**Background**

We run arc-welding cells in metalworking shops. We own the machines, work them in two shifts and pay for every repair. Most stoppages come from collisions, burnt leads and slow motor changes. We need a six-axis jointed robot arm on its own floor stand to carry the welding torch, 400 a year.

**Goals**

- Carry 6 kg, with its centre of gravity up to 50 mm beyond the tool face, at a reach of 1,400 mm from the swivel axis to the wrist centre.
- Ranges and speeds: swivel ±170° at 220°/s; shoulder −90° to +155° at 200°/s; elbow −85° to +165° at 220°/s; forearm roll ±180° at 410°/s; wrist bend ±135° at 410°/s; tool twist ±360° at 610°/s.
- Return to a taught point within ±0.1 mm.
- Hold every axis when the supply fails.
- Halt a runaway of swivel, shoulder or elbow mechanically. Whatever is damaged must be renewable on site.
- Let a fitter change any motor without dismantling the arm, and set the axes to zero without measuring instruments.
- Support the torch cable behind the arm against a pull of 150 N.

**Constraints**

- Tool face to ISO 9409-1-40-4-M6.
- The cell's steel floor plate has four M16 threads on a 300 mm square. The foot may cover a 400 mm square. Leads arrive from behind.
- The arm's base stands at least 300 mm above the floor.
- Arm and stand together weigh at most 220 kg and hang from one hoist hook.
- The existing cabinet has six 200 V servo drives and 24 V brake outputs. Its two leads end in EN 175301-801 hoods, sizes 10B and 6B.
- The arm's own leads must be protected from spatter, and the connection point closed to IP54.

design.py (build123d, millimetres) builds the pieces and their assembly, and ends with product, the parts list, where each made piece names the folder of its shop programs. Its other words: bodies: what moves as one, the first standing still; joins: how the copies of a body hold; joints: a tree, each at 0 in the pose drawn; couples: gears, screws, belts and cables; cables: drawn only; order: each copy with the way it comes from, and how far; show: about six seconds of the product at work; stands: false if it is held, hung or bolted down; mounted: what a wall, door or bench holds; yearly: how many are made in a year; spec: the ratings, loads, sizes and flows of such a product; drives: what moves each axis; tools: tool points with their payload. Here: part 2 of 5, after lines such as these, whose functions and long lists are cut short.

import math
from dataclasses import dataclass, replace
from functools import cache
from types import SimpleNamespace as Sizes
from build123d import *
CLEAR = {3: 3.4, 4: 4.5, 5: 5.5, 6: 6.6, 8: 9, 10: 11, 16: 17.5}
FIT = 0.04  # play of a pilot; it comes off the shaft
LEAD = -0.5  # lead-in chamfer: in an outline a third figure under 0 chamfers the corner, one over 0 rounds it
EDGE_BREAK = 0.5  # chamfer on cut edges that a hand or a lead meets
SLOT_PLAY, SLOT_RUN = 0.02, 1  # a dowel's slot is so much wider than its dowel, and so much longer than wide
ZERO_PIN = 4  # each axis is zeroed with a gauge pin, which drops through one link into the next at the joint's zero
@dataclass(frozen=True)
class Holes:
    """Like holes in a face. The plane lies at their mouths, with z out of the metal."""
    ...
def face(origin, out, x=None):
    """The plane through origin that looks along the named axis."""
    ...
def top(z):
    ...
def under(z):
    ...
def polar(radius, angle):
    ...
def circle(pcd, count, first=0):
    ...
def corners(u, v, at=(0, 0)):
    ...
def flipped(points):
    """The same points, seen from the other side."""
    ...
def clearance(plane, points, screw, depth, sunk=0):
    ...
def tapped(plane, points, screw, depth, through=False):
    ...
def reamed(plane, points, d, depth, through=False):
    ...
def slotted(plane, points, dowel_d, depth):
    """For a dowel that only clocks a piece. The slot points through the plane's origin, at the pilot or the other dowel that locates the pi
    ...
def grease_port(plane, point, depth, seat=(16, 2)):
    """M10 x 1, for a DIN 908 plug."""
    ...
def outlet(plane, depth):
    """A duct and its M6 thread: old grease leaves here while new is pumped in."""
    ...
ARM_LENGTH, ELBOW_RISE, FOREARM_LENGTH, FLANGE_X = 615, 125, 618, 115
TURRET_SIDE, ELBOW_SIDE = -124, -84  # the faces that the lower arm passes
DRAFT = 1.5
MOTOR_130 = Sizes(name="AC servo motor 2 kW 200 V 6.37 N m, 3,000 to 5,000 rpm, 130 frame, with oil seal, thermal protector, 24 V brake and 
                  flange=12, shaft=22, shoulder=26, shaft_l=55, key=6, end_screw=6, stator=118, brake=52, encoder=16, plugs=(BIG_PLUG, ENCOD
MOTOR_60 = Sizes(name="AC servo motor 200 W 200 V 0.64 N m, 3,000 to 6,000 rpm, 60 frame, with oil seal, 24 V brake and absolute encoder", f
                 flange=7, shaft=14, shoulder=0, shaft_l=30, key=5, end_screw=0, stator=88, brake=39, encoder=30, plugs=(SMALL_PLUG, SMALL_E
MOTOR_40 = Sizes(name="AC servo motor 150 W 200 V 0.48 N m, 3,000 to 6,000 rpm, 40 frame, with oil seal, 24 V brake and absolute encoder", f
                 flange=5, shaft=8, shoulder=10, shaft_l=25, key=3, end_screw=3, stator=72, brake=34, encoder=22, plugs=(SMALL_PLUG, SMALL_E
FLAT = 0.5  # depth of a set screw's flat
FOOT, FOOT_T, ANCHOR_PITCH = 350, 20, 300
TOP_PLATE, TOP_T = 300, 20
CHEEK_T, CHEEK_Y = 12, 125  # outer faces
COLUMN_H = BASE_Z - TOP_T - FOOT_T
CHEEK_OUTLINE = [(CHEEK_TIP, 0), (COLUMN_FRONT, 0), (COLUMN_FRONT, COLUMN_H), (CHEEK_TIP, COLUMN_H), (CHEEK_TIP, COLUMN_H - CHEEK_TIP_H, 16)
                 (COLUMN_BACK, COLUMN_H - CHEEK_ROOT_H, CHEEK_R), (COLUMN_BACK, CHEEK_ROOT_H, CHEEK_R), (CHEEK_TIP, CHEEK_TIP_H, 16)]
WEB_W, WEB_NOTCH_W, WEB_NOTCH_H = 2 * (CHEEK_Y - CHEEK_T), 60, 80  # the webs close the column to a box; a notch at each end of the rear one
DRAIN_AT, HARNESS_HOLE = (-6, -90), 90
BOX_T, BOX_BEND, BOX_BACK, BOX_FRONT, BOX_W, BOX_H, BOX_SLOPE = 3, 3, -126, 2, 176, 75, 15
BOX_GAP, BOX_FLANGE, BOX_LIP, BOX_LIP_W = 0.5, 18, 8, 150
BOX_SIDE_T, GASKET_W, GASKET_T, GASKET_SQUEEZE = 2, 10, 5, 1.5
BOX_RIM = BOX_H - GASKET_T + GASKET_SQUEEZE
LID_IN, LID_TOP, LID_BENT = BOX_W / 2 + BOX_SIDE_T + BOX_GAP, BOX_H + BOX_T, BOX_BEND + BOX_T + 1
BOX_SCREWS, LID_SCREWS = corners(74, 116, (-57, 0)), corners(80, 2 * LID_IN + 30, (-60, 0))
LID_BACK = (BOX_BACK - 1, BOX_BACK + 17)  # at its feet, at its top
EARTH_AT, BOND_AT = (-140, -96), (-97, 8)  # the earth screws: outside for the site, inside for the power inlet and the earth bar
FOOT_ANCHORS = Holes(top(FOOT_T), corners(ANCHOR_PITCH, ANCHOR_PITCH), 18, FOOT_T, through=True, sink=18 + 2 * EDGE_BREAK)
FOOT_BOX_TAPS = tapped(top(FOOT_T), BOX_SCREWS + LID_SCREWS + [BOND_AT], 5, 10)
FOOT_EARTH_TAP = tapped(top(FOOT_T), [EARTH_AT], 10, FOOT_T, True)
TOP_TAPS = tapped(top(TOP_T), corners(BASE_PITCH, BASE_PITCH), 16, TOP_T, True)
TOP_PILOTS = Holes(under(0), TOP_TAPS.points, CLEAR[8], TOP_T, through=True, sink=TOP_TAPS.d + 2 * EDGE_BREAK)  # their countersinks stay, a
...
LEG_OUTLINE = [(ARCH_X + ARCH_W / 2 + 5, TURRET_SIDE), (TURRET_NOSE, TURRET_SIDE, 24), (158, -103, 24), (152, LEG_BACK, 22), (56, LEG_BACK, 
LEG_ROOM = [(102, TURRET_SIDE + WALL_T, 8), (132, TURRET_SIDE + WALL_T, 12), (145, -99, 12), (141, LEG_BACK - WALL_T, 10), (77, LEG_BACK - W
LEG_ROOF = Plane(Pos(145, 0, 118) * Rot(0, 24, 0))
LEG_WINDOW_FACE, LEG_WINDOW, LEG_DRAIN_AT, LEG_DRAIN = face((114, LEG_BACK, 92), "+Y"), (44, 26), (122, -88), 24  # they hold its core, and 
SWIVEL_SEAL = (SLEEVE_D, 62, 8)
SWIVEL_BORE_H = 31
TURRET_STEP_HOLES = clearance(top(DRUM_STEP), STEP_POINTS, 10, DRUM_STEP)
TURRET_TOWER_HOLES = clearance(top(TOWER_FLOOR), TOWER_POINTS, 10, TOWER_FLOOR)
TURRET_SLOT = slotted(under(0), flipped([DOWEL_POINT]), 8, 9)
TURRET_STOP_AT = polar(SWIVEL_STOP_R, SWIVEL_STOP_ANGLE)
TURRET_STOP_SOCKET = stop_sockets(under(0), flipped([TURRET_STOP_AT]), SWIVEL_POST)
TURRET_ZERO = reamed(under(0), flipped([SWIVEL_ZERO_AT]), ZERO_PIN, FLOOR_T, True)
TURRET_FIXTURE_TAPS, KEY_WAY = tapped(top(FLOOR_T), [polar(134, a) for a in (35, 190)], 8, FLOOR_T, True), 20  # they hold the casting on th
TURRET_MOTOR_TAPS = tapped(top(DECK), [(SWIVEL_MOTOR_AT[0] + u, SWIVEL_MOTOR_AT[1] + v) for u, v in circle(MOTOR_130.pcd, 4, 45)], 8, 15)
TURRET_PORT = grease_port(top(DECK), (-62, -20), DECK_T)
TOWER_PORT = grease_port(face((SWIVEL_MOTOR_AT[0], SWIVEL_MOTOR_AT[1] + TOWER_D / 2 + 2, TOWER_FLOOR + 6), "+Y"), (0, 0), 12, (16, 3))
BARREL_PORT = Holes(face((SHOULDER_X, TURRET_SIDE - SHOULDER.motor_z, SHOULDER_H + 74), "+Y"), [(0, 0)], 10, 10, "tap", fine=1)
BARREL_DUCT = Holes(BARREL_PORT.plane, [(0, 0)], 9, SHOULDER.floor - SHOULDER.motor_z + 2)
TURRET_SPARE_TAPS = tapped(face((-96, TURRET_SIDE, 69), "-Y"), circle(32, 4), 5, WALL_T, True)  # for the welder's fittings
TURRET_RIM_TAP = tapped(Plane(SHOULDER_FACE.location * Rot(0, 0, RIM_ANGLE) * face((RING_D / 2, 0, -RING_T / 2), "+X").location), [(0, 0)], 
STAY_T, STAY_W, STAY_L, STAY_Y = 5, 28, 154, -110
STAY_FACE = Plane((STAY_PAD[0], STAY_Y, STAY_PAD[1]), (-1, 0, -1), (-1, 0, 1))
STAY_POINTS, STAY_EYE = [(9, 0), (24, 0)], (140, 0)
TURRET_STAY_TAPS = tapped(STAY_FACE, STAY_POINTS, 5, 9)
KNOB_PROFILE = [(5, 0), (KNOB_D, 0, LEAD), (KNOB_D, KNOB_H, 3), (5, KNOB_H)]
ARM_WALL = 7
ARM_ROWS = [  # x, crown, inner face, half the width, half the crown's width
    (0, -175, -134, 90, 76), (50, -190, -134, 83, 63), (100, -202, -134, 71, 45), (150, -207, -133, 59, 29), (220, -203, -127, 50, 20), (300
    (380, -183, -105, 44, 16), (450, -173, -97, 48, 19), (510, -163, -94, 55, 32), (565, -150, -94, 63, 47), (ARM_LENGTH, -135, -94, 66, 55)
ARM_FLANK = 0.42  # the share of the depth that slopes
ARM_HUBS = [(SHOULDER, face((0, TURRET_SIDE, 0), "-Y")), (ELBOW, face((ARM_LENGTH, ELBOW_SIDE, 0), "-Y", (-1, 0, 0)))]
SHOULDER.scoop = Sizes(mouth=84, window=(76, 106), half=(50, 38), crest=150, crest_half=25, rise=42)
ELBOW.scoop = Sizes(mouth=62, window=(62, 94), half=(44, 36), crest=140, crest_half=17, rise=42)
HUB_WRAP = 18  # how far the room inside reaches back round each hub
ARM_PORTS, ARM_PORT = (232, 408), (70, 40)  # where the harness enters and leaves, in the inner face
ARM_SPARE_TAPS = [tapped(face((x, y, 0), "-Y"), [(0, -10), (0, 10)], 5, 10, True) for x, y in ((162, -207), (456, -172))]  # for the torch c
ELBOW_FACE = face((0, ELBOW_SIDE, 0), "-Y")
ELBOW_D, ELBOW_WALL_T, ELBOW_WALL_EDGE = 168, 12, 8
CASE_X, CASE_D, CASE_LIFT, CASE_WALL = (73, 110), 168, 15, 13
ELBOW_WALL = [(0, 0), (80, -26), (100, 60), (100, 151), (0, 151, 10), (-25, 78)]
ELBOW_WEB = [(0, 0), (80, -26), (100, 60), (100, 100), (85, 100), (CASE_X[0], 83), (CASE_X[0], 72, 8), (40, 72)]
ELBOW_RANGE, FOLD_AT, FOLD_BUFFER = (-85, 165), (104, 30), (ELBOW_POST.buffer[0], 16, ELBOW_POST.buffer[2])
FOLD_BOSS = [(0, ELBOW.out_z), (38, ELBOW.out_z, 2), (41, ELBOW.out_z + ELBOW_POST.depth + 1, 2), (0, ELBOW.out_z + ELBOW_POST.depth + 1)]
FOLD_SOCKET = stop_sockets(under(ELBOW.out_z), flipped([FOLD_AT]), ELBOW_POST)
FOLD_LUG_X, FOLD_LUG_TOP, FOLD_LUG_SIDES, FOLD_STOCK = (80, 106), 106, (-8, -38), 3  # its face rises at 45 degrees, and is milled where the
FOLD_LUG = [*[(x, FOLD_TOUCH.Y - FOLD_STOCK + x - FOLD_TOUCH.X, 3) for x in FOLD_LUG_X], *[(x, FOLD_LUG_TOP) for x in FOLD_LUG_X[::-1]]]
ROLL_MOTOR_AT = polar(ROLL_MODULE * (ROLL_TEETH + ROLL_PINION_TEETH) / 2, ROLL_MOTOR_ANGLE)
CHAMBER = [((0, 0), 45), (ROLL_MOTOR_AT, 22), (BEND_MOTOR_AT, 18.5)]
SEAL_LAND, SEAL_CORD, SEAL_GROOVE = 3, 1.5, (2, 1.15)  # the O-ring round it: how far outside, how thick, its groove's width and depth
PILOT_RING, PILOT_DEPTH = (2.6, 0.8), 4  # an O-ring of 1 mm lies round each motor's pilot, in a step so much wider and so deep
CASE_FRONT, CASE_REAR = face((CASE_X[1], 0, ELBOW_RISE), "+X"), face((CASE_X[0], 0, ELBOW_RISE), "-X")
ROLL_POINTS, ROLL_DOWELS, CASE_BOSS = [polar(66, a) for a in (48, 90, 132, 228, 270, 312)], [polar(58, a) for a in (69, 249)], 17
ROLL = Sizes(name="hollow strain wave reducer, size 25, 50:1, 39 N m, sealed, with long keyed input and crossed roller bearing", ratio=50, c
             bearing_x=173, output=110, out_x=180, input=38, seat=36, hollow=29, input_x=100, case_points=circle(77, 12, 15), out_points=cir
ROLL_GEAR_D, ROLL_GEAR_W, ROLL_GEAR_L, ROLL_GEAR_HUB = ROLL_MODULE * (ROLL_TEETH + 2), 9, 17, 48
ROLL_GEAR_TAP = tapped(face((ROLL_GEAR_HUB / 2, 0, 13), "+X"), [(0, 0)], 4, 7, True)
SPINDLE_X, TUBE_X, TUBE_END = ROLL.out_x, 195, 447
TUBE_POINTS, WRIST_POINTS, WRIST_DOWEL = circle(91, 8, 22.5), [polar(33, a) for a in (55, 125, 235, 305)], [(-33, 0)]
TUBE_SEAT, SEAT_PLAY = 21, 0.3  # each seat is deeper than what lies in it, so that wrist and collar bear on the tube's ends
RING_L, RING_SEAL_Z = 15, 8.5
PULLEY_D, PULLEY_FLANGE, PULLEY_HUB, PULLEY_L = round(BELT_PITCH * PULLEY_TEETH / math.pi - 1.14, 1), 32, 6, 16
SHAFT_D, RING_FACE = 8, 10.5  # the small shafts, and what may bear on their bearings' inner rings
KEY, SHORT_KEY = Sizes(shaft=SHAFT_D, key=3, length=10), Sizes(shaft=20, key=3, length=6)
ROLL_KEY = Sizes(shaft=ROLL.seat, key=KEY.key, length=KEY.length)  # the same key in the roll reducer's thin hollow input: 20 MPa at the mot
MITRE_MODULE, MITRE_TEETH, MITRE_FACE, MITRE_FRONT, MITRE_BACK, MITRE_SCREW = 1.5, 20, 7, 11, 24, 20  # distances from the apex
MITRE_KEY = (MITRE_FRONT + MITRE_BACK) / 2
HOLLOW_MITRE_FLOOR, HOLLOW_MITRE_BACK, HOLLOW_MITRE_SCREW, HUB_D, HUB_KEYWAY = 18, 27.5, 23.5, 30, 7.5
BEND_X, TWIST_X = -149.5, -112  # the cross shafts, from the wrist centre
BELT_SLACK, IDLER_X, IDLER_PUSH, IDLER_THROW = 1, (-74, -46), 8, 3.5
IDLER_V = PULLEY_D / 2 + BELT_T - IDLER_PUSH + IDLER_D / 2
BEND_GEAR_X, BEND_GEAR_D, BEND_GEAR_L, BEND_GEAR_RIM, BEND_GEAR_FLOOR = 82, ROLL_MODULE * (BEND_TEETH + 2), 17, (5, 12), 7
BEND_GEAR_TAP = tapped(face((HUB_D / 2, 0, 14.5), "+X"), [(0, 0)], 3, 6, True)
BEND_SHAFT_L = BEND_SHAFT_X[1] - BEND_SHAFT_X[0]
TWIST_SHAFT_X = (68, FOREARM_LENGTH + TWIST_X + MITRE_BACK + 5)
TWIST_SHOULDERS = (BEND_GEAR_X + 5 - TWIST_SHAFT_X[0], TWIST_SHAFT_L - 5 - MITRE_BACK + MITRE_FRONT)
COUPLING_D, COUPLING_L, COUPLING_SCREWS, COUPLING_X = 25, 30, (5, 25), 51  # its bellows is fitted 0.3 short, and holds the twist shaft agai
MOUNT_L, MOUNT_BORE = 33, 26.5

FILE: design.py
MOUNT_HOLES = clearance(under(0), circle(MOTOR_40.pcd, 4, 45), 4, MOUNT_L)
# The key reaches the coupling through this hole, which is also the gear room's outlet. The screw that closes it seats on its head, clear of the coupling
MOUNT_KEYHOLE = tapped(face((MOTOR_40.frame / 2, 0, COUPLING_X + COUPLING_SCREWS[0] - CASE_X[0] + MOUNT_L), "+X"), [(0, 0)], 6, 7.5, True)

# ---------------------------------------------------------------- wrist: origin at its centre
WRIST_REAR, WRIST_FRONT, WRIST_H, WRIST_TAPER = TUBE_END - FOREARM_LENGTH, -77, 96, 2.5
WRIST_SECTIONS = [(WRIST_REAR, 38.5, 40, 39), (-153, 47, 48, 27), (-141, 50, 48, 20), (-99, 50, 48, 20), (WRIST_FRONT, 44, 30, 19)]  # x, near side, half height, corner
WRIST_RELIEF = [(-76, 6), (-85, 21, 10), (-85, 50), (-76, 50)]  # room for the tilting body's corners
CHEEK_IN, CHEEK_FLOOR, CHEEK_WALL, CHEEK_RIM, COVER_H, COVER_T, COVER_EDGE = 47, 56, 72, 84, 23, 3, 6
CHEEK_SHAPE = [(WRIST_REAR, -40), (-153, -WRIST_H / 2), (0, -WRIST_H / 2), (0, WRIST_H / 2), (-153, WRIST_H / 2), (WRIST_REAR, 40)]
BELT_ROOM = [(-168, -23, 6), (-156, -31, 6), (-100, -31, 6), (-88, -38, 6), (0, -38), (0, 38), (-88, 38, 6), (-100, 31, 6), (-156, 31, 6), (-168, 23, 6)]
BELT_ROOM_R = 38
COVER_POINTS = [(x, side * z) for x, z in ((-158, 36), (-110, 40), (-62, 43), (-15, 43), (37, 22)) for side in (1, -1)]
BEND = Sizes(name="hollow strain wave reducer, size 17, 50:1, 21 N m, sealed, with keyed input and crossed roller bearing", ratio=50, case=80, case_y=(49, 65), output=74, out_y=37,
             input=20, hollow=14, case_points=circle(62, 8, 22.5), out_points=corners(46, 46), dowel=[(0, 32)], zero=[(44, 0)])
TWIST = Sizes(name="strain wave reducer, size 17, 50:1, 16 N m, with keyed input shaft and crossed roller bearing", ratio=50, case=79, case_x=(50, 66), spigot=60, rear=42,
              output=46, out_x=72, case_points=circle(71, 6, 30), out_points=circle(17, 4, 45), dowel=[(0, -17)], zero_x=83)
CARTRIDGE_D, CARTRIDGE_END, SHIM_T, EAR_T, EAR_PITCH, EAR_D = 34, 66, 0.5, 4, 46, 55
CARTRIDGE_L, EAR_Z, EAR_W = CARTRIDGE_END - MITRE_BACK, CHEEK_FLOOR + SHIM_T - MITRE_BACK, 35
# Behind the first bearing of each cartridge and of the bush a lip seal, and round each an O-ring, keep the mitre gears' grease from the belts.
SHAFT_SEAL, SHAFT_SEAL_Z, BORE_RING_Z, BORE_GROOVE = (SHAFT_D, 14, 4), 9.5, (20, 4.5), (CARTRIDGE_D - 2.4, 2.1)
CARTRIDGE_PROFILE = [(SEAT_688, 0, -0.3), (CARTRIDGE_D - FIT, 0, LEAD), (CARTRIDGE_D - FIT, EAR_Z), (EAR_D, EAR_Z), (EAR_D, EAR_Z + EAR_T, LEAD), (24, EAR_Z + EAR_T), (24, CARTRIDGE_L, LEAD),
                     (SEAT_688, CARTRIDGE_L, -0.3), (SEAT_688, CARTRIDGE_L - 5), (14, CARTRIDGE_L - 5), (14, CARTRIDGE_L - 7), (13, CARTRIDGE_L - 7), (13, SHAFT_SEAL_Z), (14, SHAFT_SEAL_Z), (14, 5), (SEAT_688, 5)]
EAR_POINTS = circle(EAR_PITCH, 2, 90)
CARTRIDGE_HOLES = clearance(top(EAR_Z + EAR_T), EAR_POINTS, 4, EAR_T)
# The last mitre pair is set by a shim under the bush's screwed collar, which stays 1 clear of the bend reducer, and by one behind the other gear.
BUSH_L, BUSH_COLLAR, BUSH_COLLAR_T, MITRE_SHIM = BEND.out_y - 1 - MITRE_BACK, 52, 4, (SHAFT_D, 14, SHIM_T)
BUSH_FLOOR, BUSH_POINTS = MITRE_BACK + BUSH_L - BUSH_COLLAR_T - SHIM_T, circle(42, 3, 30)
BUSH_HOLES = Holes(top(BUSH_L), BUSH_POINTS, CLEAR[3], BUSH_COLLAR_T, through=True, sink=6.8)
BUSH_PROFILE = [(SEAT_688, 0, -0.3), (CARTRIDGE_D - FIT, 0, LEAD), (CARTRIDGE_D - FIT, BUSH_L - BUSH_COLLAR_T), (BUSH_COLLAR, BUSH_L - BUSH_COLLAR_T), (BUSH_COLLAR, BUSH_L, LEAD),
                (13, BUSH_L), (13, SHAFT_SEAL_Z), (14, SHAFT_SEAL_Z), (14, 5), (SEAT_688, 5)]
INNER_PULLEY_Y = CARTRIDGE_END + 1
GUIDE_Y = INNER_PULLEY_Y + PULLEY_L
OUTER_PULLEY_Y = GUIDE_Y + 2 + PULLEY_L
SPACER_PROFILE = [(SHAFT_D + 0.1, 0), (RING_FACE, 0, -0.2), (RING_FACE, GUIDE_Y - CARTRIDGE_END, -0.2), (SHAFT_D + 0.1, GUIDE_Y - CARTRIDGE_END)]
# The bend belt runs between a guide and the flange of its first pulley, which both turn with it.
BEND_PULLEY_Y, LONG_GUIDE_L = GUIDE_Y + PULLEY_HUB, INNER_PULLEY_Y + PULLEY_HUB - CARTRIDGE_END
GUIDE_PROFILE, LONG_GUIDE_PROFILE = ([(SHAFT_D + 0.1, 0), (RING_FACE, 0), (RING_FACE, end - 1), (PULLEY_FLANGE, end - 1), (PULLEY_FLANGE, end), (SHAFT_D + 0.1, end)] for end in (2, LONG_GUIDE_L))
# Where along each shaft its flats lie, and its keys.
SHORT_SHAFT, LONG_SHAFT = (Sizes(length=end + 1 - MITRE_FRONT, key=KEY, flats=(MITRE_SCREW - MITRE_FRONT, end - PULLEY_HUB / 2 - MITRE_FRONT),
                                 keys=(MITRE_KEY - MITRE_FRONT, end - PULLEY_L / 2 - MITRE_FRONT)) for end in (BEND_PULLEY_Y, OUTER_PULLEY_Y))
BEND_SHAFT = Sizes(key=SHORT_KEY, flats=(BEND_GEAR_TAP.plane.origin.Z - BEND_GEAR_FLOOR, BEND_SHAFT_L - HOLLOW_MITRE_SCREW + HOLLOW_MITRE_FLOOR), keys=(6.5, BEND_SHAFT_L - 6))
TWIST_SHAFT = Sizes(key=KEY, flats=(COUPLING_X + COUPLING_SCREWS[1] - TWIST_SHAFT_X[0], TWIST_SHOULDERS[1] + MITRE_SCREW - MITRE_FRONT), keys=(7, TWIST_SHOULDERS[1] + MITRE_KEY - MITRE_FRONT))
BEND_INPUT = Sizes(key=SHORT_KEY, flats=(INNER_PULLEY_Y + PULLEY_HUB / 2,), keys=(INNER_PULLEY_Y + 2,))
TWIST_INPUT = Sizes(key=KEY, flats=(MITRE_SCREW,), keys=(MITRE_KEY,))
ROLL_INPUT = Sizes(key=ROLL_KEY, flats=(ROLL.input_x + ROLL_GEAR_TAP.plane.origin.Z,), keys=(ROLL.input_x + ROLL_GEAR_L / 2,))
FLAT_W = 5
GEAR_ROOM_D, GEAR_ROOM_FLOOR, WRIST_SPIGOT, PULLEY_WAY = 36, WRIST_REAR - TWIST_X - MITRE_BACK + 1, TUBE_SEAT - RING_L, PULLEY_FLANGE + 2
END_SEAT, END_SHIM = 6, (13, 15.6)  # the last bearing of the twist shaft slides onto a shim, which sets its mitre gear and is stuck in with grease
WRIST_BACK = face((WRIST_REAR, 0, 0), "-X")
WRIST_SCREW_SEAT = -132
WRIST_HOLES = clearance(face((WRIST_FRONT, 0, 0), "+X"), WRIST_POINTS, 5, WRIST_FRONT - WRIST_REAR, WRIST_FRONT - WRIST_SCREW_SEAT)
WRIST_SLOT = slotted(WRIST_BACK, WRIST_DOWEL, 4, 7)
CHEEK_EAR_TAPS = tapped(face((0, CHEEK_FLOOR, 0), "+Y"), [(x + u, v) for x in (BEND_X, TWIST_X) for u, v in EAR_POINTS], 4, 9)
CHEEK_CASE_HOLES = clearance(face((0, CHEEK_WALL, 0), "+Y"), BEND.case_points, 3, CHEEK_WALL - BEND.case_y[1], 3.2)
CHEEK_IDLER_TAPS = tapped(face((0, CHEEK_WALL, 0), "+Y"), [(x - IDLER_THROW, IDLER_V) for x in IDLER_X], 4, 11)
CHEEK_COVER_TAPS = tapped(face((0, CHEEK_RIM, 0), "+Y"), COVER_POINTS, 4, 9)
COVER_HOLES = clearance(top(COVER_H), COVER_POINTS, 4, COVER_H, 10)
CHEEK_ZERO = reamed(face((0, CHEEK_RIM, 0), "+Y"), BEND.zero, ZERO_PIN, CHEEK_RIM - CHEEK_IN, True)
COVER_ZERO = clearance(top(COVER_H), BEND.zero, ZERO_PIN, COVER_H)
WRIST_PORT = grease_port(face((0, 0, WRIST_H / 2), "+Z"), (-120, 0), WRIST_H / 2 - 15, (16, 4))
WRIST_OUTLET = outlet(face((BEND_X, 0, -47), "-Z"), 31)
TILT_W, TILT_H, TILT_X = 90, 90, (-59, 72)
TILT_FRONT, TILT_STOCK = 43.5, 3.5  # half the front's height, which leaves 3 mm of wall round the reducer
TILT_OUTLINE = [(TILT_X[0], -31, 8), (-45, -TILT_H / 2, 8), (58, -TILT_H / 2, 6), (TILT_X[1] + TILT_STOCK, -TILT_FRONT), (TILT_X[1] + TILT_STOCK, TILT_FRONT), (58, TILT_H / 2, 6), (-45, TILT_H / 2, 8),
                (TILT_X[0], 31, 8)]
TILT_HOLES = clearance(face((0, -TILT_W / 2, 0), "-Y"), BEND.out_points, 4, TILT_W / 2 + BEND.out_y, 45)
TILT_TAPS = tapped(face((TWIST.case_x[0], 0, 0), "+X"), TWIST.case_points, 3, 9)
TILT_BUSH_TAPS = tapped(face((0, BUSH_FLOOR, 0), "+Y"), BUSH_POINTS, 3, 7)
TILT_PORT = grease_port(face((0, 0, -TILT_H / 2), "-Z"), (0, 0), TILT_H / 2 - 14, (16, 4))
TILT_OUTLET = outlet(face((TILT_X[0] + 0.5, 0, 0), "-X"), 42)
DIAMOND_PIN = Sizes(d=4, grip=0.02, shank_l=5, collar=6, collar_t=1, head_l=6)
TILT_DOWEL = replace(reamed(face((0, BEND.out_y, 0), "+Y"), BEND.dowel, DIAMOND_PIN.d, 7), seat=(DIAMOND_PIN.collar + 0.5, DIAMOND_PIN.collar_t + 0.2))
TILT_ZERO = reamed(face((0, TILT_W / 2, 0), "+Y"), BEND.zero, ZERO_PIN, 7)
TILT_BORES = [(TWIST.case, TWIST.case_x[0]), (TWIST.spigot + 1, TWIST.rear - 1), (CARTRIDGE_D, -18)]
NOSE_L, NOSE_SEAL = 21, (50, 60, 6)
NOSE_PROFILE = [(NOSE_SEAL[1], 0, LEAD), (TWIST.case - FIT, 0, LEAD), (TWIST.case - FIT, 6), (54, NOSE_L), (51, NOSE_L), (51, 13), (NOSE_SEAL[1], 13)]
NOSE_HOLES = clearance(top(NOSE_L), TWIST.case_points, 3, NOSE_L, NOSE_L - 6)
NOSE_ZERO = replace(reamed(face((33, 0, TWIST.zero_x - TWIST.case_x[1]), "+X"), [(0, 0)], ZERO_PIN, 8, True), seat=(6, 5))  # in a spot face on the far side
# The flange's face is ISO 9409-1-40-4-M6.
FLANGE_D, FLANGE_L, FLANGE_RECESS, FLANGE_WEB = 50, FLANGE_X - TWIST.out_x, 25, 22
FLANGE_PROFILE = [(0, -2), (10 - FIT, -2, LEAD), (10 - FIT, 0), (FLANGE_D, 0, -1), (FLANGE_D, FLANGE_L, LEAD), (FLANGE_RECESS, FLANGE_L, LEAD), (FLANGE_RECESS, FLANGE_WEB), (0, FLANGE_WEB)]
FLANGE_TAPS, FLANGE_DOWEL = tapped(top(FLANGE_L), circle(40, 4, 45), 6, 12), reamed(top(FLANGE_L), [(0, 20)], 6, 7)
FLANGE_HOLES, FLANGE_KEY_HOLE = clearance(top(FLANGE_WEB), TWIST.out_points, 4, FLANGE_WEB), reamed(under(0), flipped(TWIST.dowel), 4, 7)
FLANGE_ZERO = reamed(face((FLANGE_D / 2, 0, TWIST.zero_x - TWIST.out_x), "+X"), [(0, 0)], ZERO_PIN, 5)


# ================================================================ features that many pieces share
def outline(points):
    """A sketch through the points, with their corners rounded or chamfered."""
    with BuildSketch() as sketch:
        Polygon(*[p[:2] for p in points], align=None)
        for u, v, *size in points:
            if size:
                corner = sketch.vertices().sort_by_distance((u, v, 0))[0]
                fillet(corner, size[0]) if size[0] > 0 else chamfer(corner, -size[0])
    return sketch.sketch


def half_section(profile):
    """The sketch of a profile of (diameter, z)."""
    return outline([(d / 2, *rest) for d, *rest in profile])


def turn(profile, plane=Plane.XY, mode=Mode.ADD):
    """Revolves a profile about the plane's z."""
    return revolve(plane.location * Plane.XZ.location * half_section(profile), Axis(plane.origin, plane.z_dir), mode=mode)


def rod(d, z0, z1, plane=Plane.XY, at=(0, 0), mode=Mode.ADD):
    with Locations(plane.location * Pos(*at, (z0 + z1) / 2)):
        return Cylinder(d / 2, abs(z1 - z0), mode=mode)


def bore(d, z0, z1, plane=Plane.XY, at=(0, 0), lead=0):
    """A round seat from z0 to z1, with a lead-in at z0."""
    way = math.copysign(1, z1 - z0)
    mouth = [(d + 2 * lead, z0), (d, z0 + way * lead)] if lead else [(d, z0)]
    turn([(0, z0), *mouth, (d, z1), (0, z1)], Plane(plane.location * Pos(*at)), Mode.SUBTRACT)


def pad(sketch, plane, z0, z1, mode=Mode.ADD, taper=0):
    """Extrudes a sketch from z0 to z1 of the plane."""
    start = plane.offset(z0)
    return extrude(start.location * sketch, abs(z1 - z0), start.z_dir * math.copysign(1, z1 - z0), taper=taper, mode=mode)


def slot_outline(h):
    (at,) = h.points
    with BuildSketch() as slot:
        with Locations(at):
            SlotCenterToCenter(SLOT_RUN, h.d, rotation=math.degrees(math.atan2(at[1], at[0])))
    return slot.sketch


def dowel_slot(h, on=Plane.XY):
    pad(slot_outline(h), Plane(on.location * h.plane.location), 0, -h.depth, Mode.SUBTRACT)


def drill(*patterns, on=Plane.XY):
    """Cuts patterns of holes; on is where their own planes are counted from."""
    for h in patterns:
        mouth = [(h.seat[0], 3), (h.seat[0], -h.seat[1]), (h.d, -h.seat[1])] if h.seat[0] else [(h.sink, 0), (h.d, (h.d - h.sink) / 2)] if h.sink else [(h.d, 0)]
        step = [(h.core, -h.depth), (h.core, -h.drilled)] if h.drilled > h.depth else []
        tip = (0, -h.drilled - (0 if h.through else 0.18 * h.core))
        tool = turn([(0, mouth[0][1]), *mouth, (h.d, -h.depth), *step, tip], mode=Mode.PRIVATE)
        with Locations(*[on.location * h.plane.location * Pos(u, v) for u, v in h.points]):
            add(tool, mode=Mode.SUBTRACT)


def flats(d, heights, width=FLAT_W):
    """Flats for set screws on a shaft along z."""
    with Locations(*[(d / 2 - FLAT + 1, 0, z) for z in heights]):
        Box(2, d, width, mode=Mode.SUBTRACT)


def key_top(sizes):
    """From the axis to the back of a key (DIN 6885)."""
    return sizes.shaft / 2 + {3: 1.2, 5: 2, 6: 2.5}[sizes.key]


def keyway(sizes, z0, z1, side=0, milled=False):
    """In a hub. One that ends blind is milled, and has a round bottom."""
    plane, depth = Plane(Rot(0, 0, side)), key_top(sizes) + 0.3
    with Locations(plane.location * Pos(0, 0, (z0 + z1) / 2)):
        Box(depth, sizes.key, z1 - z0, align=(Align.MIN, Align.CENTER, Align.CENTER), mode=Mode.SUBTRACT)
    if milled:
        rod(sizes.key, z0, z1, plane, (depth, 0), Mode.SUBTRACT)


def key_shape(sizes, width):
    with BuildSketch() as shape:
        SlotOverall(sizes.length, width, rotation=90)
    return shape.sketch


def keyed(place, shaft):
    """Where the keys of a shaft lie."""
    return [place * face((shaft.key.key - key_top(shaft.key), 0, z), "-X").location for z in shaft.keys]


def flats_and_keyseats(shaft):
    flats(shaft.key.shaft, shaft.flats)
    for place in keyed(Pos(), shaft):
        pad(key_shape(shaft.key, shaft.key.key), Plane(place), 0, shaft.key.key, Mode.SUBTRACT)


def ring_groove(floor, width, z):
    """For an O-ring, round a piece along z."""
    turn([(floor, z - width / 2), (floor + 8, z - width / 2), (floor + 8, z + width / 2), (floor, z + width / 2)], mode=Mode.SUBTRACT)


def flank(module, teeth, radius):
    """Half the angle that an involute tooth takes up at that radius."""
    base, pressure = module * teeth / 2 * math.cos(math.radians(20)), math.radians(20)
    here = math.acos(min(base / radius, 1))
    return math.degrees((math.pi / 2 - BACKLASH[module] / module) / teeth + math.tan(pressure) - pressure - math.tan(here) + here)


def gear_outline(module, teeth):
    """Involute teeth, the first on +x."""
    pitch_r = module * teeth / 2
    root, tip, step = pitch_r - 1.25 * module, pitch_r + module, 360 / teeth
    side = [(r, flank(module, teeth, r)) for r in (pitch_r + module * k for k in (-0.85, -0.45, 0, 0.5, 1))]
    side.insert(0, (root, side[0][1] + math.degrees(0.22 * module / root)))
    edges = []
    for k in range(teeth):
        a = k * step
        edges += [Edge.make_spline([Vector(polar(r, a - half)) for r, half in side]), Edge.make_three_point_arc(polar(tip, a - side[-1][1]), polar(tip, a), polar(tip, a + side[-1][1])),
                  Edge.make_spline([Vector(polar(r, a + half)) for r, half in side[::-1]]), Edge.make_line(polar(root, a + side[0][1]), polar(root, a + step - side[0][1]))]
    return Face(Wire(edges))


def cut_teeth(module, teeth, length):
    pad(gear_outline(module, teeth), Plane.XY, -1, length + 1, Mode.INTERSECT)


# ================================================================ pedestal
def make_foot_plate():
    with BuildPart() as foot:
        with BuildSketch():
            RectangleRounded(FOOT, FOOT, 10)
        extrude(amount=FOOT_T)
        chamfer(foot.edges().filter_by(Plane.XY), EDGE_BREAK)
        drill(FOOT_ANCHORS, FOOT_BOX_TAPS, FOOT_EARTH_TAP)
    return foot.part


def stop_notch():
    """With the swivel at -80 degrees its post stands over this notch, and is drawn out downward, even when bent."""
    with BuildSketch() as notch:
        with Locations((BASE_SIDE / 2, 0)):
            RectangleRounded(*STOP_NOTCH)
    return notch.sketch


def make_top_plate():
    with BuildPart() as plate:
        with BuildSketch():
            RectangleRounded(TOP_PLATE, TOP_PLATE, 10)
            Circle(HARNESS_HOLE / 2, mode=Mode.SUBTRACT)
            with Locations(DRAIN_AT):
                Circle(DRAIN_D / 2 + 2, mode=Mode.SUBTRACT)
        extrude(amount=TOP_T)
        pad(stop_notch(), Plane.XY, 0, TOP_T, Mode.SUBTRACT)
        chamfer(plate.edges().filter_by(Plane.XY), EDGE_BREAK)
        drill(TOP_PILOTS, TOP_TAPS, TOP_DOWELS)
    return plate.part


def make_pedestal_cheek():
    with BuildPart() as cheek:
        pad(outline(CHEEK_OUTLINE), Plane.XY, 0, CHEEK_T)
    return cheek.part


def make_front_web():
    with BuildPart() as plate:
        with BuildSketch():
            Rectangle(WEB_W, COLUMN_H)
        extrude(amount=CHEEK_T)
    return plate.part


def make_rear_web():
    with BuildPart() as plate:
        with BuildSketch():
            Rectangle(WEB_W, COLUMN_H)
            with GridLocations(0, COLUMN_H, 1, 2):
                SlotOverall(2 * WEB_NOTCH_H, WEB_NOTCH_W, rotation=90, mode=Mode.SUBTRACT)
        extrude(amount=CHEEK_T)
    return plate.part


def make_connector_box():
    """Floor, front wall and the slanting wall that takes the two inlets."""
    outer, inner = BOX_REAR, BOX_REAR.offset(-BOX_T)
    tips = [(p.X, p.Z) for p in (outer.from_local_coords((0, BOX_REAR_L)), inner.from_local_coords((0, BOX_REAR_L)))]
    heel = tips[1][0] - (tips[1][1] - BOX_T) * math.tan(math.radians(BOX_SLOPE))
    with BuildPart() as box:
        pad(outline([(BOX_BACK, 0, BOX_BEND + BOX_T), (BOX_FRONT, 0, BOX_BEND + BOX_T), (BOX_FRONT, BOX_RIM), (BOX_FRONT - BOX_T, BOX_RIM),
                     (BOX_FRONT - BOX_T, BOX_T, BOX_BEND), (heel, BOX_T, BOX_BEND), tips[1], tips[0]]), Plane.XZ, -BOX_W / 2, BOX_W / 2)
        with BuildSketch(BOX_REAR):
            for size in INLETS:
                with Locations(size.at):
                    RectangleRounded(*size.window, 2)
                    with Locations(*corners(*size.screws)):
                        Circle(CLEAR[4] / 2)
        extrude(amount=-BOX_T, mode=Mode.SUBTRACT)
        bore(GROMMET_HOLE, 0, -BOX_T, face((BOX_FRONT, 0, GROMMET_Z), "+X"))
        drill(clearance(top(BOX_T), BOX_SCREWS + [BOND_AT], 5, BOX_T), Holes(top(BOX_T), corners(*BOARD_PITCH, BOARD_AT), STANDOFF_D, BOX_T, through=True))
    return box.part


def make_box_side():
    """It covers half the edge of floor and walls, which leaves a corner for the weld."""
    lap, lean = BOX_T / 2, math.radians(BOX_SLOPE)
    heel, tip = (BOX_BACK + lap / math.cos(lean) + z * math.tan(lean) for z in (lap, BOX_RIM))
    with BuildPart() as side:
        pad(outline([(heel, lap, BOX_BEND + lap), (BOX_FRONT - lap, lap, BOX_BEND + lap), (BOX_FRONT - lap, BOX_RIM), (tip, BOX_RIM)]), Plane.XY, 0, BOX_SIDE_T)
    return side.part


def lid_gasket():
    """A frame under the lid's roof, at its free thickness."""
    with BuildPart() as gasket:
        pad(outline([(-LID_IN, BOX_H - GASKET_T), (LID_IN, BOX_H - GASKET_T), (LID_IN, BOX_H, BOX_BEND), (-LID_IN, BOX_H, BOX_BEND)]), Plane.YZ, LID_BACK[1], BOX_FRONT)
        with Locations(((LID_BACK[1] + BOX_FRONT) / 2, 0, BOX_H)):
            Box(BOX_FRONT - LID_BACK[1] - 2 * GASKET_W, 2 * (LID_IN - GASKET_W), 2 * GASKET_T, mode=Mode.SUBTRACT)
    return gasket.part


def make_box_lid():
    """A hat section, cut back to the box's slant, with a drip lip over the grommet."""
    out, wide = LID_IN + BOX_T, BOX_BEND + BOX_T
    half = [(out + BOX_FLANGE, 0), (out + BOX_FLANGE, BOX_T), (out, BOX_T, BOX_BEND), (out, LID_TOP, wide)], [(LID_IN, BOX_H, BOX_BEND), (LID_IN, 0, wide)]
    hat = half[0] + [(-y, *rest) for y, *rest in half[0][::-1] + half[1][::-1]] + half[1]
    with BuildPart() as lid:
        pad(outline(hat), Plane.YZ, LID_BACK[0], BOX_FRONT)
        pad(outline([(LID_BACK[0], LID_BENT), (LID_BACK[1], LID_TOP - LID_BENT), (LID_BACK[1], LID_TOP), (LID_BACK[0], LID_TOP)]), Plane.XZ, -BOX_W, BOX_W, Mode.SUBTRACT)
        with BuildSketch(top(BOX_H)):
            with Locations((BOX_FRONT + BOX_LIP / 2, 0)):
                Rectangle(BOX_LIP, BOX_LIP_W)
        extrude(amount=BOX_T)
        drill(clearance(top(BOX_T), LID_SCREWS, 5, BOX_T))
    return lid.part


def bracket_leg(low):
    """The eye of a harness bracket, standing on the line at low."""
    with BuildSketch() as leg:
        with Locations(BRACKET_EYE):
            Circle(BRACKET_R)
            Rectangle(2 * BRACKET_R, BRACKET_EYE[1] - low, align=(Align.CENTER, Align.MAX))
            Circle(GROMMET_HOLE / 2, mode=Mode.SUBTRACT)
        split(bisect_by=Plane.XZ.offset(-low), keep=Keep.BOTTOM)
    return leg.sketch


def make_harness_bracket():
    bent = BOX_BEND + BOX_T
    with BuildPart() as bracket:
        pad(outline(BRACKET_FOOT), Plane.XY, 0, BOX_T)
        pad(outline([(-bent - 1, 0), (0, 0, bent), (0, bent + 1), (-BOX_T, bent + 1), (-BOX_T, BOX_T, BOX_BEND), (-bent - 1, BOX_T)]), Plane.YZ, BRACKET_EYE[0] - BRACKET_R, BRACKET_EYE[0] + BRACKET_R)
        pad(bracket_leg(bent), Plane.XZ, 0, BOX_T)
        drill(clearance(top(BOX_T), BRACKET_POINTS, 5, BOX_T))
    return bracket.part


def make_battery_board():
    with BuildPart() as board:
        with BuildSketch():
            Rectangle(*BOARD)
            with Locations(*corners(*BOARD_PITCH)):
                Circle(1.6, mode=Mode.SUBTRACT)
            with Locations(*[(CELL_AT[0] + u, CELL_AT[1] + v) for u, v in CELL_PEGS]):
                Circle(1.3, mode=Mode.SUBTRACT)
        extrude(amount=BOARD_T)
    return board.part


# ================================================================ base and axis 1
@cache
def base_casting():
    with BuildPart() as base:
        with BuildSketch(top(BASE_RELIEF)):
            RectangleRounded(BASE_SIDE, BASE_SIDE, 12)
        extrude(amount=BASE_T - BASE_RELIEF, taper=DRAFT)
        with BuildSketch(top(BASE_RELIEF)):
            with Locations(*corners(BASE_SIDE - BASE_FOOT, BASE_SIDE - BASE_FOOT)):
                RectangleRounded(BASE_FOOT, BASE_FOOT, 12)
        extrude(amount=-BASE_RELIEF, taper=DRAFT)
        turn([(0, BASE_T - 1), (COLLAR_D + 8, BASE_T - 1), (COLLAR_D + 8, BASE_T), (COLLAR_D + 1, BASE_T, 3), (COLLAR_D - 2, COLLAR_H, 2), (COLLAR_BORE + 2, COLLAR_H, 2), (COLLAR_BORE - 1, BASE_T, 5), (BASE_BOSS, BASE_T, 2),
              (BASE_BOSS - 1, SWIVEL.seat_z + 3), (0, SWIVEL.seat_z + 3)])
        for z, reach, half in LUG_ROWS:  # the stop's lug grows out of the collar
            with BuildSketch(Plane(Rot(0, 0, SWIVEL_STOP_ANGLE + 180)).offset(z)):
                Polygon((COLLAR_BORE / 2 + 5, -half), (reach, -half), (reach, half), (COLLAR_BORE / 2 + 5, half), align=None)
        loft(ruled=True)
    return base.part


def make_base():
    with BuildPart() as base:
        add(base_casting())
        bore(SWIVEL.carrier, SWIVEL.seat_z + 3, SWIVEL.seat_z, lead=0.5)
        bore(SLEEVE_FLANGE, BASE_RELIEF, SLEEVE_Z + SLEEVE_FLANGE_T)
        bore(SLEEVE_D + 2, SLEEVE_Z + SLEEVE_FLANGE_T, SWIVEL.seat_z, lead=0.5)
        dowel_slot(BASE_SLOT)
        pad(stop_notch(), Plane.XY, 0, BASE_T + 1, Mode.SUBTRACT)
        drill(BASE_BOLT_SEATS, BASE_CARRIER_HOLES, BASE_SLEEVE_TAPS, BASE_DOWEL_HOLE, BASE_DRAIN_TAP, BASE_FIXTURE_TAPS, BASE_ZERO)
    return base.part


def turned(profile, *holes):
    """A piece off the lathe, with its holes."""
    with BuildPart() as piece:
        turn(profile)
        drill(*holes)
    return piece.part


def make_cable_sleeve():
    with BuildPart() as sleeve:
        turn(SLEEVE_PROFILE)
        ring_groove(*SLEEVE_GROOVE, SLEEVE_RING_Z)
        drill(SLEEVE_HOLES)
    return sleeve.part


def make_drain_tube():
    return turned(DRAIN_PROFILE, DRAIN_TAP)


def make_stop_post(post):
    return turned(post.profile, post.thread)


def make_centre_gear():
    with BuildPart() as gear:
        turn(CENTRE_GEAR_PROFILE)
        cut_teeth(SWIVEL_MODULE, SWIVEL_TEETH, CENTRE_HUB_L + 10)
        drill(CENTRE_GEAR_HOLES)
    return gear.part

def make_swivel_pinion():
    with BuildPart() as pinion:
        turn(PINION_PROFILE)
        pad(gear_outline(SWIVEL_MODULE, PINION_TEETH), Plane.XY, -1, PINION_L + 1, Mode.INTERSECT)
        keyway(MOTOR_130, 0, PINION_L)
    return pinion.part


# ================================================================ turret and axis 2
def reducer_seat(joint, plane):
    """The stepped pocket of a cycloidal reducer, its motor's pilot and all their holes."""
    z = 0
    for d, floor in joint.bores:
        bore(d, z, floor, plane, lead=0.5 if floor != joint.motor_z else 0)
        z = floor
    bore(joint.motor.pilot, joint.motor_z, joint.motor_z + joint.motor.pilot_h + 0.5, plane, lead=0.5)
    drill(joint.case_taps, joint.motor_taps, joint.cap_taps, joint.stop_sockets, joint.bracket_taps, on=plane)


def stop_bosses(joint, plane):
    for at in joint.stops:
        turn(joint.post.boss_profile, Plane(plane.location * Pos(*at) * Rot(180, 0, 0)))


def motor_pad():
    with BuildSketch() as square:
        with Locations(SWIVEL_MOTOR_AT):
            RectangleRounded(MOTOR_PAD, MOTOR_PAD, 14)
    return square.sketch


def leg_root(profile):
    """A round tier of the turret with the leg that it meets, and the fillet between them."""
    foot = profile[0][1]
    with BuildPart() as root:
        pad(outline(LEG_OUTLINE) - outline(LEG_ROOM), Plane.XY, foot, DECK + 2 * LEG_ROOT)
        turn(profile)
        fillet([edge for edge in root.edges(Select.NEW) if edge.center().Z > foot + 1], LEG_ROOT)
    return root.part


def leg_room(foot=FLOOR_T):
    """The hollow of the leg, up to the barrel."""
    with BuildPart() as room:
        pad(outline(LEG_ROOM), Plane.XY, foot, LEG_H)
        split(bisect_by=LEG_ROOF, keep=Keep.BOTTOM)
        fillet(room.faces().sort_by(Axis.Z)[-1].edges(), LEG_ROOT)
    return room.part


def leg_window():
    with BuildSketch() as window:
        SlotOverall(*LEG_WINDOW, rotation=90)
    return window.sketch


def turret_leg():
    """The shoulder's barrel on its hollow leg."""
    with BuildPart() as leg:
        pad(outline(LEG_OUTLINE), Plane.XY, 0, LEG_H)
        sole = leg.faces().sort_by(Axis.Z)[0]
        chamfer(sole.edges(), *LEG_BEVEL, reference=sole)
        turn(BARREL, SHOULDER_FACE)
        fillet(leg.edges(Select.NEW), LEG_ROOT)
        add(leg_room(0), mode=Mode.SUBTRACT)
        add(leg_root([(0, 0), (2 * FLOOR_D, 0), (2 * FLOOR_D, FLOOR_T), (0, FLOOR_T)]) & Cylinder(FLOOR_D / 2 - 1, 2 * DRUM_STEP, mode=Mode.PRIVATE))
        add(leg_root([(0, FLOOR_T), (DRUM_D + 2, FLOOR_T), (DRUM_D, DRUM_STEP, 2), (0, DRUM_STEP)]))
        add(leg_root([(0, DRUM_STEP), (DOME_D + 2, DRUM_STEP), (DOME_D, DECK, 4), (0, DECK)]))
        split(bisect_by=SHOULDER_FACE, keep=Keep.BOTTOM)
        pad(outline([(TURRET_SIDE, 0), (TURRET_SIDE + WALL_BEVEL, 0), (TURRET_SIDE, ARCH_Z[0])]), Plane.YZ, -FLOOR_D, FLOOR_D, Mode.SUBTRACT)
    return leg.part


@cache
def turret_casting():
    side = face((0, TURRET_SIDE, 0), "-Y")
    with BuildPart() as turret:
        # floor, drum over the reducer, the leg with the shoulder's barrel, and the tower and pad of the motor
        with BuildSketch():
            Circle(FLOOR_D / 2)
            Polygon((TURRET_TAIL, TURRET_SIDE + 8), (TURRET_NOSE - 6, TURRET_SIDE + 8), (148, -100), (143, -60), (TURRET_TAIL, -20), align=None)
            with Locations((0, TURRET_SIDE + 8)):
                Rectangle(FLOOR_D, 80, align=(Align.CENTER, Align.MAX), mode=Mode.SUBTRACT)
        extrude(amount=FLOOR_T, taper=DRAFT)
        turn([(0, FLOOR_T - 1), (DRUM_D + 10, FLOOR_T - 1), (DRUM_D + 10, FLOOR_T), (DRUM_D + 2, FLOOR_T, 3), (DRUM_D, DRUM_STEP, 2), (DOME_D + 2, DRUM_STEP, 2), (DOME_D, DECK, 4), (0, DECK)])
        add(turret_leg())
        pad(leg_window(), LEG_WINDOW_FACE, 0, -WALL_T - 1, Mode.SUBTRACT)
        bore(LEG_DRAIN, 0, FLOOR_T + LEG_ROOT, at=LEG_DRAIN_AT)
        turn([(0, FLOOR_T), (TOWER_D + 4, FLOOR_T), (TOWER_D, DECK), (0, DECK)], Plane((*SWIVEL_MOTOR_AT, 0)))
        pad(motor_pad(), Plane.XY, DECK - MOTOR_PAD_T, DECK, taper=DRAFT)
        turn(SWIVEL_POST.boss_profile, Plane((*TURRET_STOP_AT, 0)))
        # side wall, with its arch and the bevel at its foot
        with BuildSketch(side):
            add(outline(WALL_OUTLINE))
            with Locations((ARCH_X, ARCH_Z[1] - ARCH_W / 2)):
                Circle(ARCH_W / 2, mode=Mode.SUBTRACT)
            with Locations((ARCH_X, ARCH_Z[0])):
                Rectangle(ARCH_W, ARCH_Z[1] - ARCH_Z[0] - ARCH_W / 2, align=(Align.CENTER, Align.MIN), mode=Mode.SUBTRACT)
            split(bisect_by=Plane.XZ.offset(-ARCH_Z[0]), keep=Keep.BOTTOM)
        extrude(amount=-WALL_T)
        pad(outline([(TURRET_SIDE + WALL_BEVEL, 0), (TURRET_SIDE + WALL_T, 0), (TURRET_SIDE + WALL_T, ARCH_Z[0]), (TURRET_SIDE, ARCH_Z[0])]), Plane.YZ, TURRET_TAIL, WALL_END)
        pad(outline([(TURRET_SIDE, 0), (TURRET_SIDE + WALL_T, 0), (TURRET_SIDE + WALL_T, ARCH_Z[0]), (TURRET_SIDE, ARCH_Z[0])]), Plane.YZ, ARCH_X - ARCH_W / 2, ARCH_X + ARCH_W / 2)
        pad(outline([(0, -14), (33, -14), (33, 14), (0, 14)]), STAY_FACE, 0, -16)
        # shoulder: ring with two flat pads, and its fillet to the barrel
        with BuildSketch(SHOULDER_FACE):
            Circle(RING_D / 2)
            for angle in (0, 90):
                add(Rot(0, 0, angle) * outline([(PAD_R - 26, -PAD_W / 2 - 14), (PAD_R, -PAD_W / 2, 4), (PAD_R, PAD_W / 2, 4), (PAD_R - 26, PAD_W / 2 + 14)]))
        extrude(amount=-RING_T)
        turn([(0, 1 - RING_T), (BARREL_D[0] + 14, 1 - RING_T), (BARREL_D[0] + 14, -RING_T), (BARREL_D[0], -RING_T, 6), *BARREL[2:]], SHOULDER_FACE)
        stop_bosses(SHOULDER, SHOULDER_FACE)
        # the room of the gears, with the boss of their bearing
        turn([(0, 0), (DOME_BORE + 6, 0), (DOME_BORE, DECK - DECK_T, 6), (98, DECK - DECK_T, 4), (96, GEAR_BEARING_Z), (0, GEAR_BEARING_Z)], mode=Mode.SUBTRACT)
        for at in TURRET_MOTOR_TAPS.points[2:]:  # bosses keep the motor's screws out of the grease
            turn([(0, DECK - 23), (19, DECK - 23, 3), (20, DECK - 6), (0, DECK - 6)], Plane((*at, 0)))
    return turret.part


def make_turret():
    with BuildPart() as turret:
        add(turret_casting())
        bore(SWIVEL.spigot, 0, SWIVEL_BORE_H, lead=0.5)
        bore(SLIP_6812, GEAR_BEARING_Z, GEAR_SEAT_END, lead=1)
        bore(72, GEAR_SEAT_END, GEAR_SEAT_END + 1)
        bore(SLEEVE_D + 6, GEAR_BEARING_Z, DECK)
        bore(SWIVEL_SEAL[1], DECK, DECK - SWIVEL_SEAL[2], lead=0.5)
        bore(MOTOR_130.pilot, DECK, DECK - MOTOR_130.pilot_h - 0.5, at=SWIVEL_MOTOR_AT, lead=0.5)
        bore(TOWER_BORE, DECK, TOWER_FLOOR, at=SWIVEL_MOTOR_AT)
        bore(KEY_WAY, DECK, DRUM_STEP, at=SWIVEL_CASE_POINTS[8])
        dowel_slot(TURRET_SLOT)
        drill(TURRET_STEP_HOLES, TURRET_TOWER_HOLES, TURRET_STOP_SOCKET, TURRET_ZERO, TURRET_FIXTURE_TAPS, TURRET_MOTOR_TAPS)
        drill(TURRET_PORT, TOWER_PORT, BARREL_DUCT, BARREL_PORT, TURRET_SPARE_TAPS, TURRET_RIM_TAP, TURRET_STAY_TAPS)
        reducer_seat(SHOULDER, SHOULDER_FACE)
    return turret.part


def make_shoulder_cap():
    return turned(SHOULDER.cap_profile, SHOULDER.cap_holes, SHOULDER_CAP_ZERO)


def make_elbow_cap():
    with BuildPart() as cap:
        turn(ELBOW.cap_profile)
        with BuildSketch(top(ELBOW.out_z)):
            for radius, angle in CAP_GROOVES:
                with PolarLocations((radius + ELBOW.cap / 2) / 2, 1, angle):
                    SlotCenterToCenter(ELBOW.cap / 2 - radius, ZERO_PIN)
        extrude(amount=-CAP_GROOVE_DEPTH, mode=Mode.SUBTRACT)
        drill(ELBOW.cap_holes)
    return cap.part


def make_cable_stay():
    with BuildPart() as stay:
        with BuildSketch():
            RectangleRounded(STAY_L, STAY_W, 4, align=(Align.MIN, Align.CENTER))
            with Locations(*STAY_POINTS, STAY_EYE):
                Circle(CLEAR[5] / 2, mode=Mode.SUBTRACT)
        extrude(amount=STAY_T)
    return stay.part


def make_stay_knob():
    return turned(KNOB_PROFILE)


# ================================================================ lower arm
def arm_body(wall=0):
    """A flat crown and two sloping flanks; with wall, the room inside. Crown and inner face lean in from z = 0 by the draft."""
    lean = math.tan(math.radians(DRAFT))
    with BuildPart() as body:
        for x, y0, y1, half, crown in ARM_ROWS:
            side = [(y0 + wall + lean * crown, crown - wall / 2, 6), (y0 + wall / 2 + ARM_FLANK * (y1 - y0), half - wall, 16 - wall), (y1 - wall - lean * half, half - wall, 12 - wall)]
            with BuildSketch(Plane.YZ.offset(x)):
                add(outline([(y0 + wall, 0), *side, (y1 - wall, 0), *[(y, -z, r) for y, z, r in side[::-1]]]))
        loft()
    return body.part


def scoop(joint, plane, grown=0):
    """The hollow that lays a hub's screws open; it ends in a ramp up to the arm's back."""
    s = joint.scoop
    with BuildPart() as hollow:
        for z, end, half, flare in ((HUB_FACE - grown, s.window[1], s.half[1], 0), (HUB_FACE + s.rise, s.crest, s.crest_half, 4)):
            with BuildSketch(plane.offset(z)):
                add(outline([(-20, -s.mouth - flare - grown), (end + grown, -half - grown, 6), (end + grown, half + grown, 6), (-20, s.mouth + flare + grown)]))
        loft(ruled=True)
    return hollow.part


def arm_window(joint, plane):
    """The opening between a hub's round wall and the foot of its ramp, through which the core is held and shaken out."""
    (x0, x1), (h0, h1) = joint.scoop.window, joint.scoop.half
    with BuildPart() as window:
        pad(outline([(x0 - HUB_WRAP, 4 - h0), (x1 - 2, 2 - h1, 6), (x1 - 2, h1 - 2, 6), (x0 - HUB_WRAP, h0 - 4)]), plane, HUB_FACE - 12, HUB_FACE + 1)
        rod(2 * x0, 0, HUB_FACE + 1, plane, mode=Mode.SUBTRACT)
    return window.part


def hub_recesses(joint):
    radius, width, half = joint.recess
    with BuildSketch() as kidneys:
        for side in (0, 180):
            SlotArc(Edge.make_three_point_arc(*[polar(radius, side + a) for a in (-half, 0, half)]), width)
    return kidneys.sketch


def arm_port(x):
    with BuildPart() as port:
        with BuildSketch(face((x, -150, 0), "+Y")):
            SlotOverall(*ARM_PORT)
        extrude(amount=80)
    return port.part


@cache
def arm_room():
    with BuildPart() as room:
        add(arm_body(ARM_WALL))
        with Locations((SHOULDER.scoop.window[0] - HUB_WRAP, 0, 0)):
            Box(ARM_LENGTH - SHOULDER.scoop.window[0] - ELBOW.scoop.window[0] + 2 * HUB_WRAP, 600, 300, align=(Align.MIN, Align.CENTER, Align.CENTER), mode=Mode.INTERSECT)
        for joint, plane in ARM_HUBS:
            add(scoop(joint, plane, ARM_WALL), mode=Mode.SUBTRACT)
            rod(2 * joint.scoop.window[0], 0, HUB_FACE, plane, mode=Mode.SUBTRACT)
    return room.part


@cache
def arm_skin():
    with BuildPart() as arm:
        add(arm_body())
        for joint, plane in ARM_HUBS:
            back = joint.out_z + HUB_GAP
            turn([(0, back - HUB_GAP - HUB_PILOT), (joint.boss, back - HUB_GAP - HUB_PILOT), (joint.boss, back), (joint.hub[0], back, 2), (joint.hub[0], back + 10),
                  (joint.hub[1] + 4, HUB_FACE, 6), (0, HUB_FACE)], plane)
    return arm.part


@cache
def arm_casting():
    with BuildPart() as arm:
        add(arm_skin())
        add(arm_room(), mode=Mode.SUBTRACT)
        for joint, plane in ARM_HUBS:
            add(scoop(joint, plane), mode=Mode.SUBTRACT)
            add(arm_window(joint, plane), mode=Mode.SUBTRACT)
            pad(hub_recesses(joint), plane, HUB_FACE, HUB_FACE - HUB_RECESS, Mode.SUBTRACT)
        for x in ARM_PORTS:
            add(arm_port(x), mode=Mode.SUBTRACT)
        turn(FOLD_BOSS, Plane(ARM_HUBS[1][1].location * Pos(*FOLD_AT)))
    return arm.part


def make_lower_arm():
    with BuildPart() as arm:
        add(arm_casting())
        for joint, plane in ARM_HUBS:
            bore(joint.output, joint.out_z - HUB_PILOT, joint.out_z, plane, lead=0.5)
            dowel_slot(joint.hub_slot, plane)
            drill(joint.hub_holes, joint.hub_duct, joint.hub_port, joint.hub_zero, on=plane)
        drill(FOLD_SOCKET, on=ARM_HUBS[1][1])
        drill(*ARM_SPARE_TAPS)
    return arm.part


# ================================================================ elbow and axis 4
def chamber_outline():
    with BuildSketch() as chamber:
        for at, radius in CHAMBER:
            with Locations(at):
                Circle(radius)
    return chamber.sketch


def seal_line(grown=0):
    """Round the gear room, as a belt would lie on its three lobes."""
    lobes = [(Vector(CHAMBER[k][0]), CHAMBER[k][1] + SEAL_LAND + grown) for k in (1, 0, 2, 0, 1)]
    ways = [(b - a).normalized().rotate(Axis.Z, -math.degrees(math.acos((ra - rb) / (b - a).length))) for (a, ra), (b, rb) in zip(lobes, lobes[1:])]
    with BuildSketch() as shape:
        with BuildLine():
            for k, ((a, ra), (b, rb)) in enumerate(zip(lobes, lobes[1:])):
                ThreePointArc(a + ways[k - 1] * ra, a + (ways[k - 1] + ways[k]).normalized() * ra, a + ways[k] * ra)
                Line(a + ways[k] * ra, b + ways[k] * rb)
        make_face()
    return shape.sketch


def motor_pilot(seat, plane, at=(0, 0)):
    """The seat of a small motor, with the step for its O-ring."""
    bore(seat + PILOT_RING[0], 0, -PILOT_RING[1], plane, at)
    bore(seat, 0, -PILOT_DEPTH, plane, at)


@cache
def elbow_casting():
    case = face((0, 0, ELBOW_RISE + CASE_LIFT), "+X")
    with BuildPart() as elbow:
        pad(outline(ELBOW_WALL), ELBOW_FACE, 0, -ELBOW_WALL_T, taper=DRAFT)
        fillet(elbow.edges().sort_by(Axis.Z)[-1], ELBOW_WALL_EDGE)
        turn([(0, 0), (ELBOW_D, 0), (ELBOW_D - 4, ELBOW.motor_z, 8), (0, ELBOW.motor_z)], ELBOW_FACE)
        pad(outline(ELBOW_WEB), ELBOW_FACE, 0, ELBOW.motor_z + 8, taper=DRAFT)
        turn([(0, CASE_X[0]), (CASE_D - 22, CASE_X[0], 6), (CASE_D - 1, CASE_X[0] + 14, 12), (CASE_D - 1, CASE_X[1], 3), (0, CASE_X[1])], case)
        with BuildSketch(CASE_FRONT.offset(CASE_X[0] - CASE_X[1])):  # pad of the largest motor
            with Locations(ROLL_MOTOR_AT):
                RectangleRounded(MOTOR_60.frame + 4, MOTOR_60.frame + 4, 7)
        extrude(amount=26)
        for at in ROLL_POINTS[3:]:  # bosses of the lower screws
            rod(CASE_BOSS, 0, 12 - CASE_X[1] + CASE_X[0], CASE_FRONT, at)
        stop_bosses(ELBOW, ELBOW_FACE)
        pad(outline(FOLD_LUG), ELBOW_FACE, *FOLD_LUG_SIDES)
        pad(outline([(-20, 20), (-8, 20), (48, 80), (-20, 80)]), Plane.YZ, CASE_X[0] + 2, CASE_X[0] + 14)  # gusset
    return elbow.part
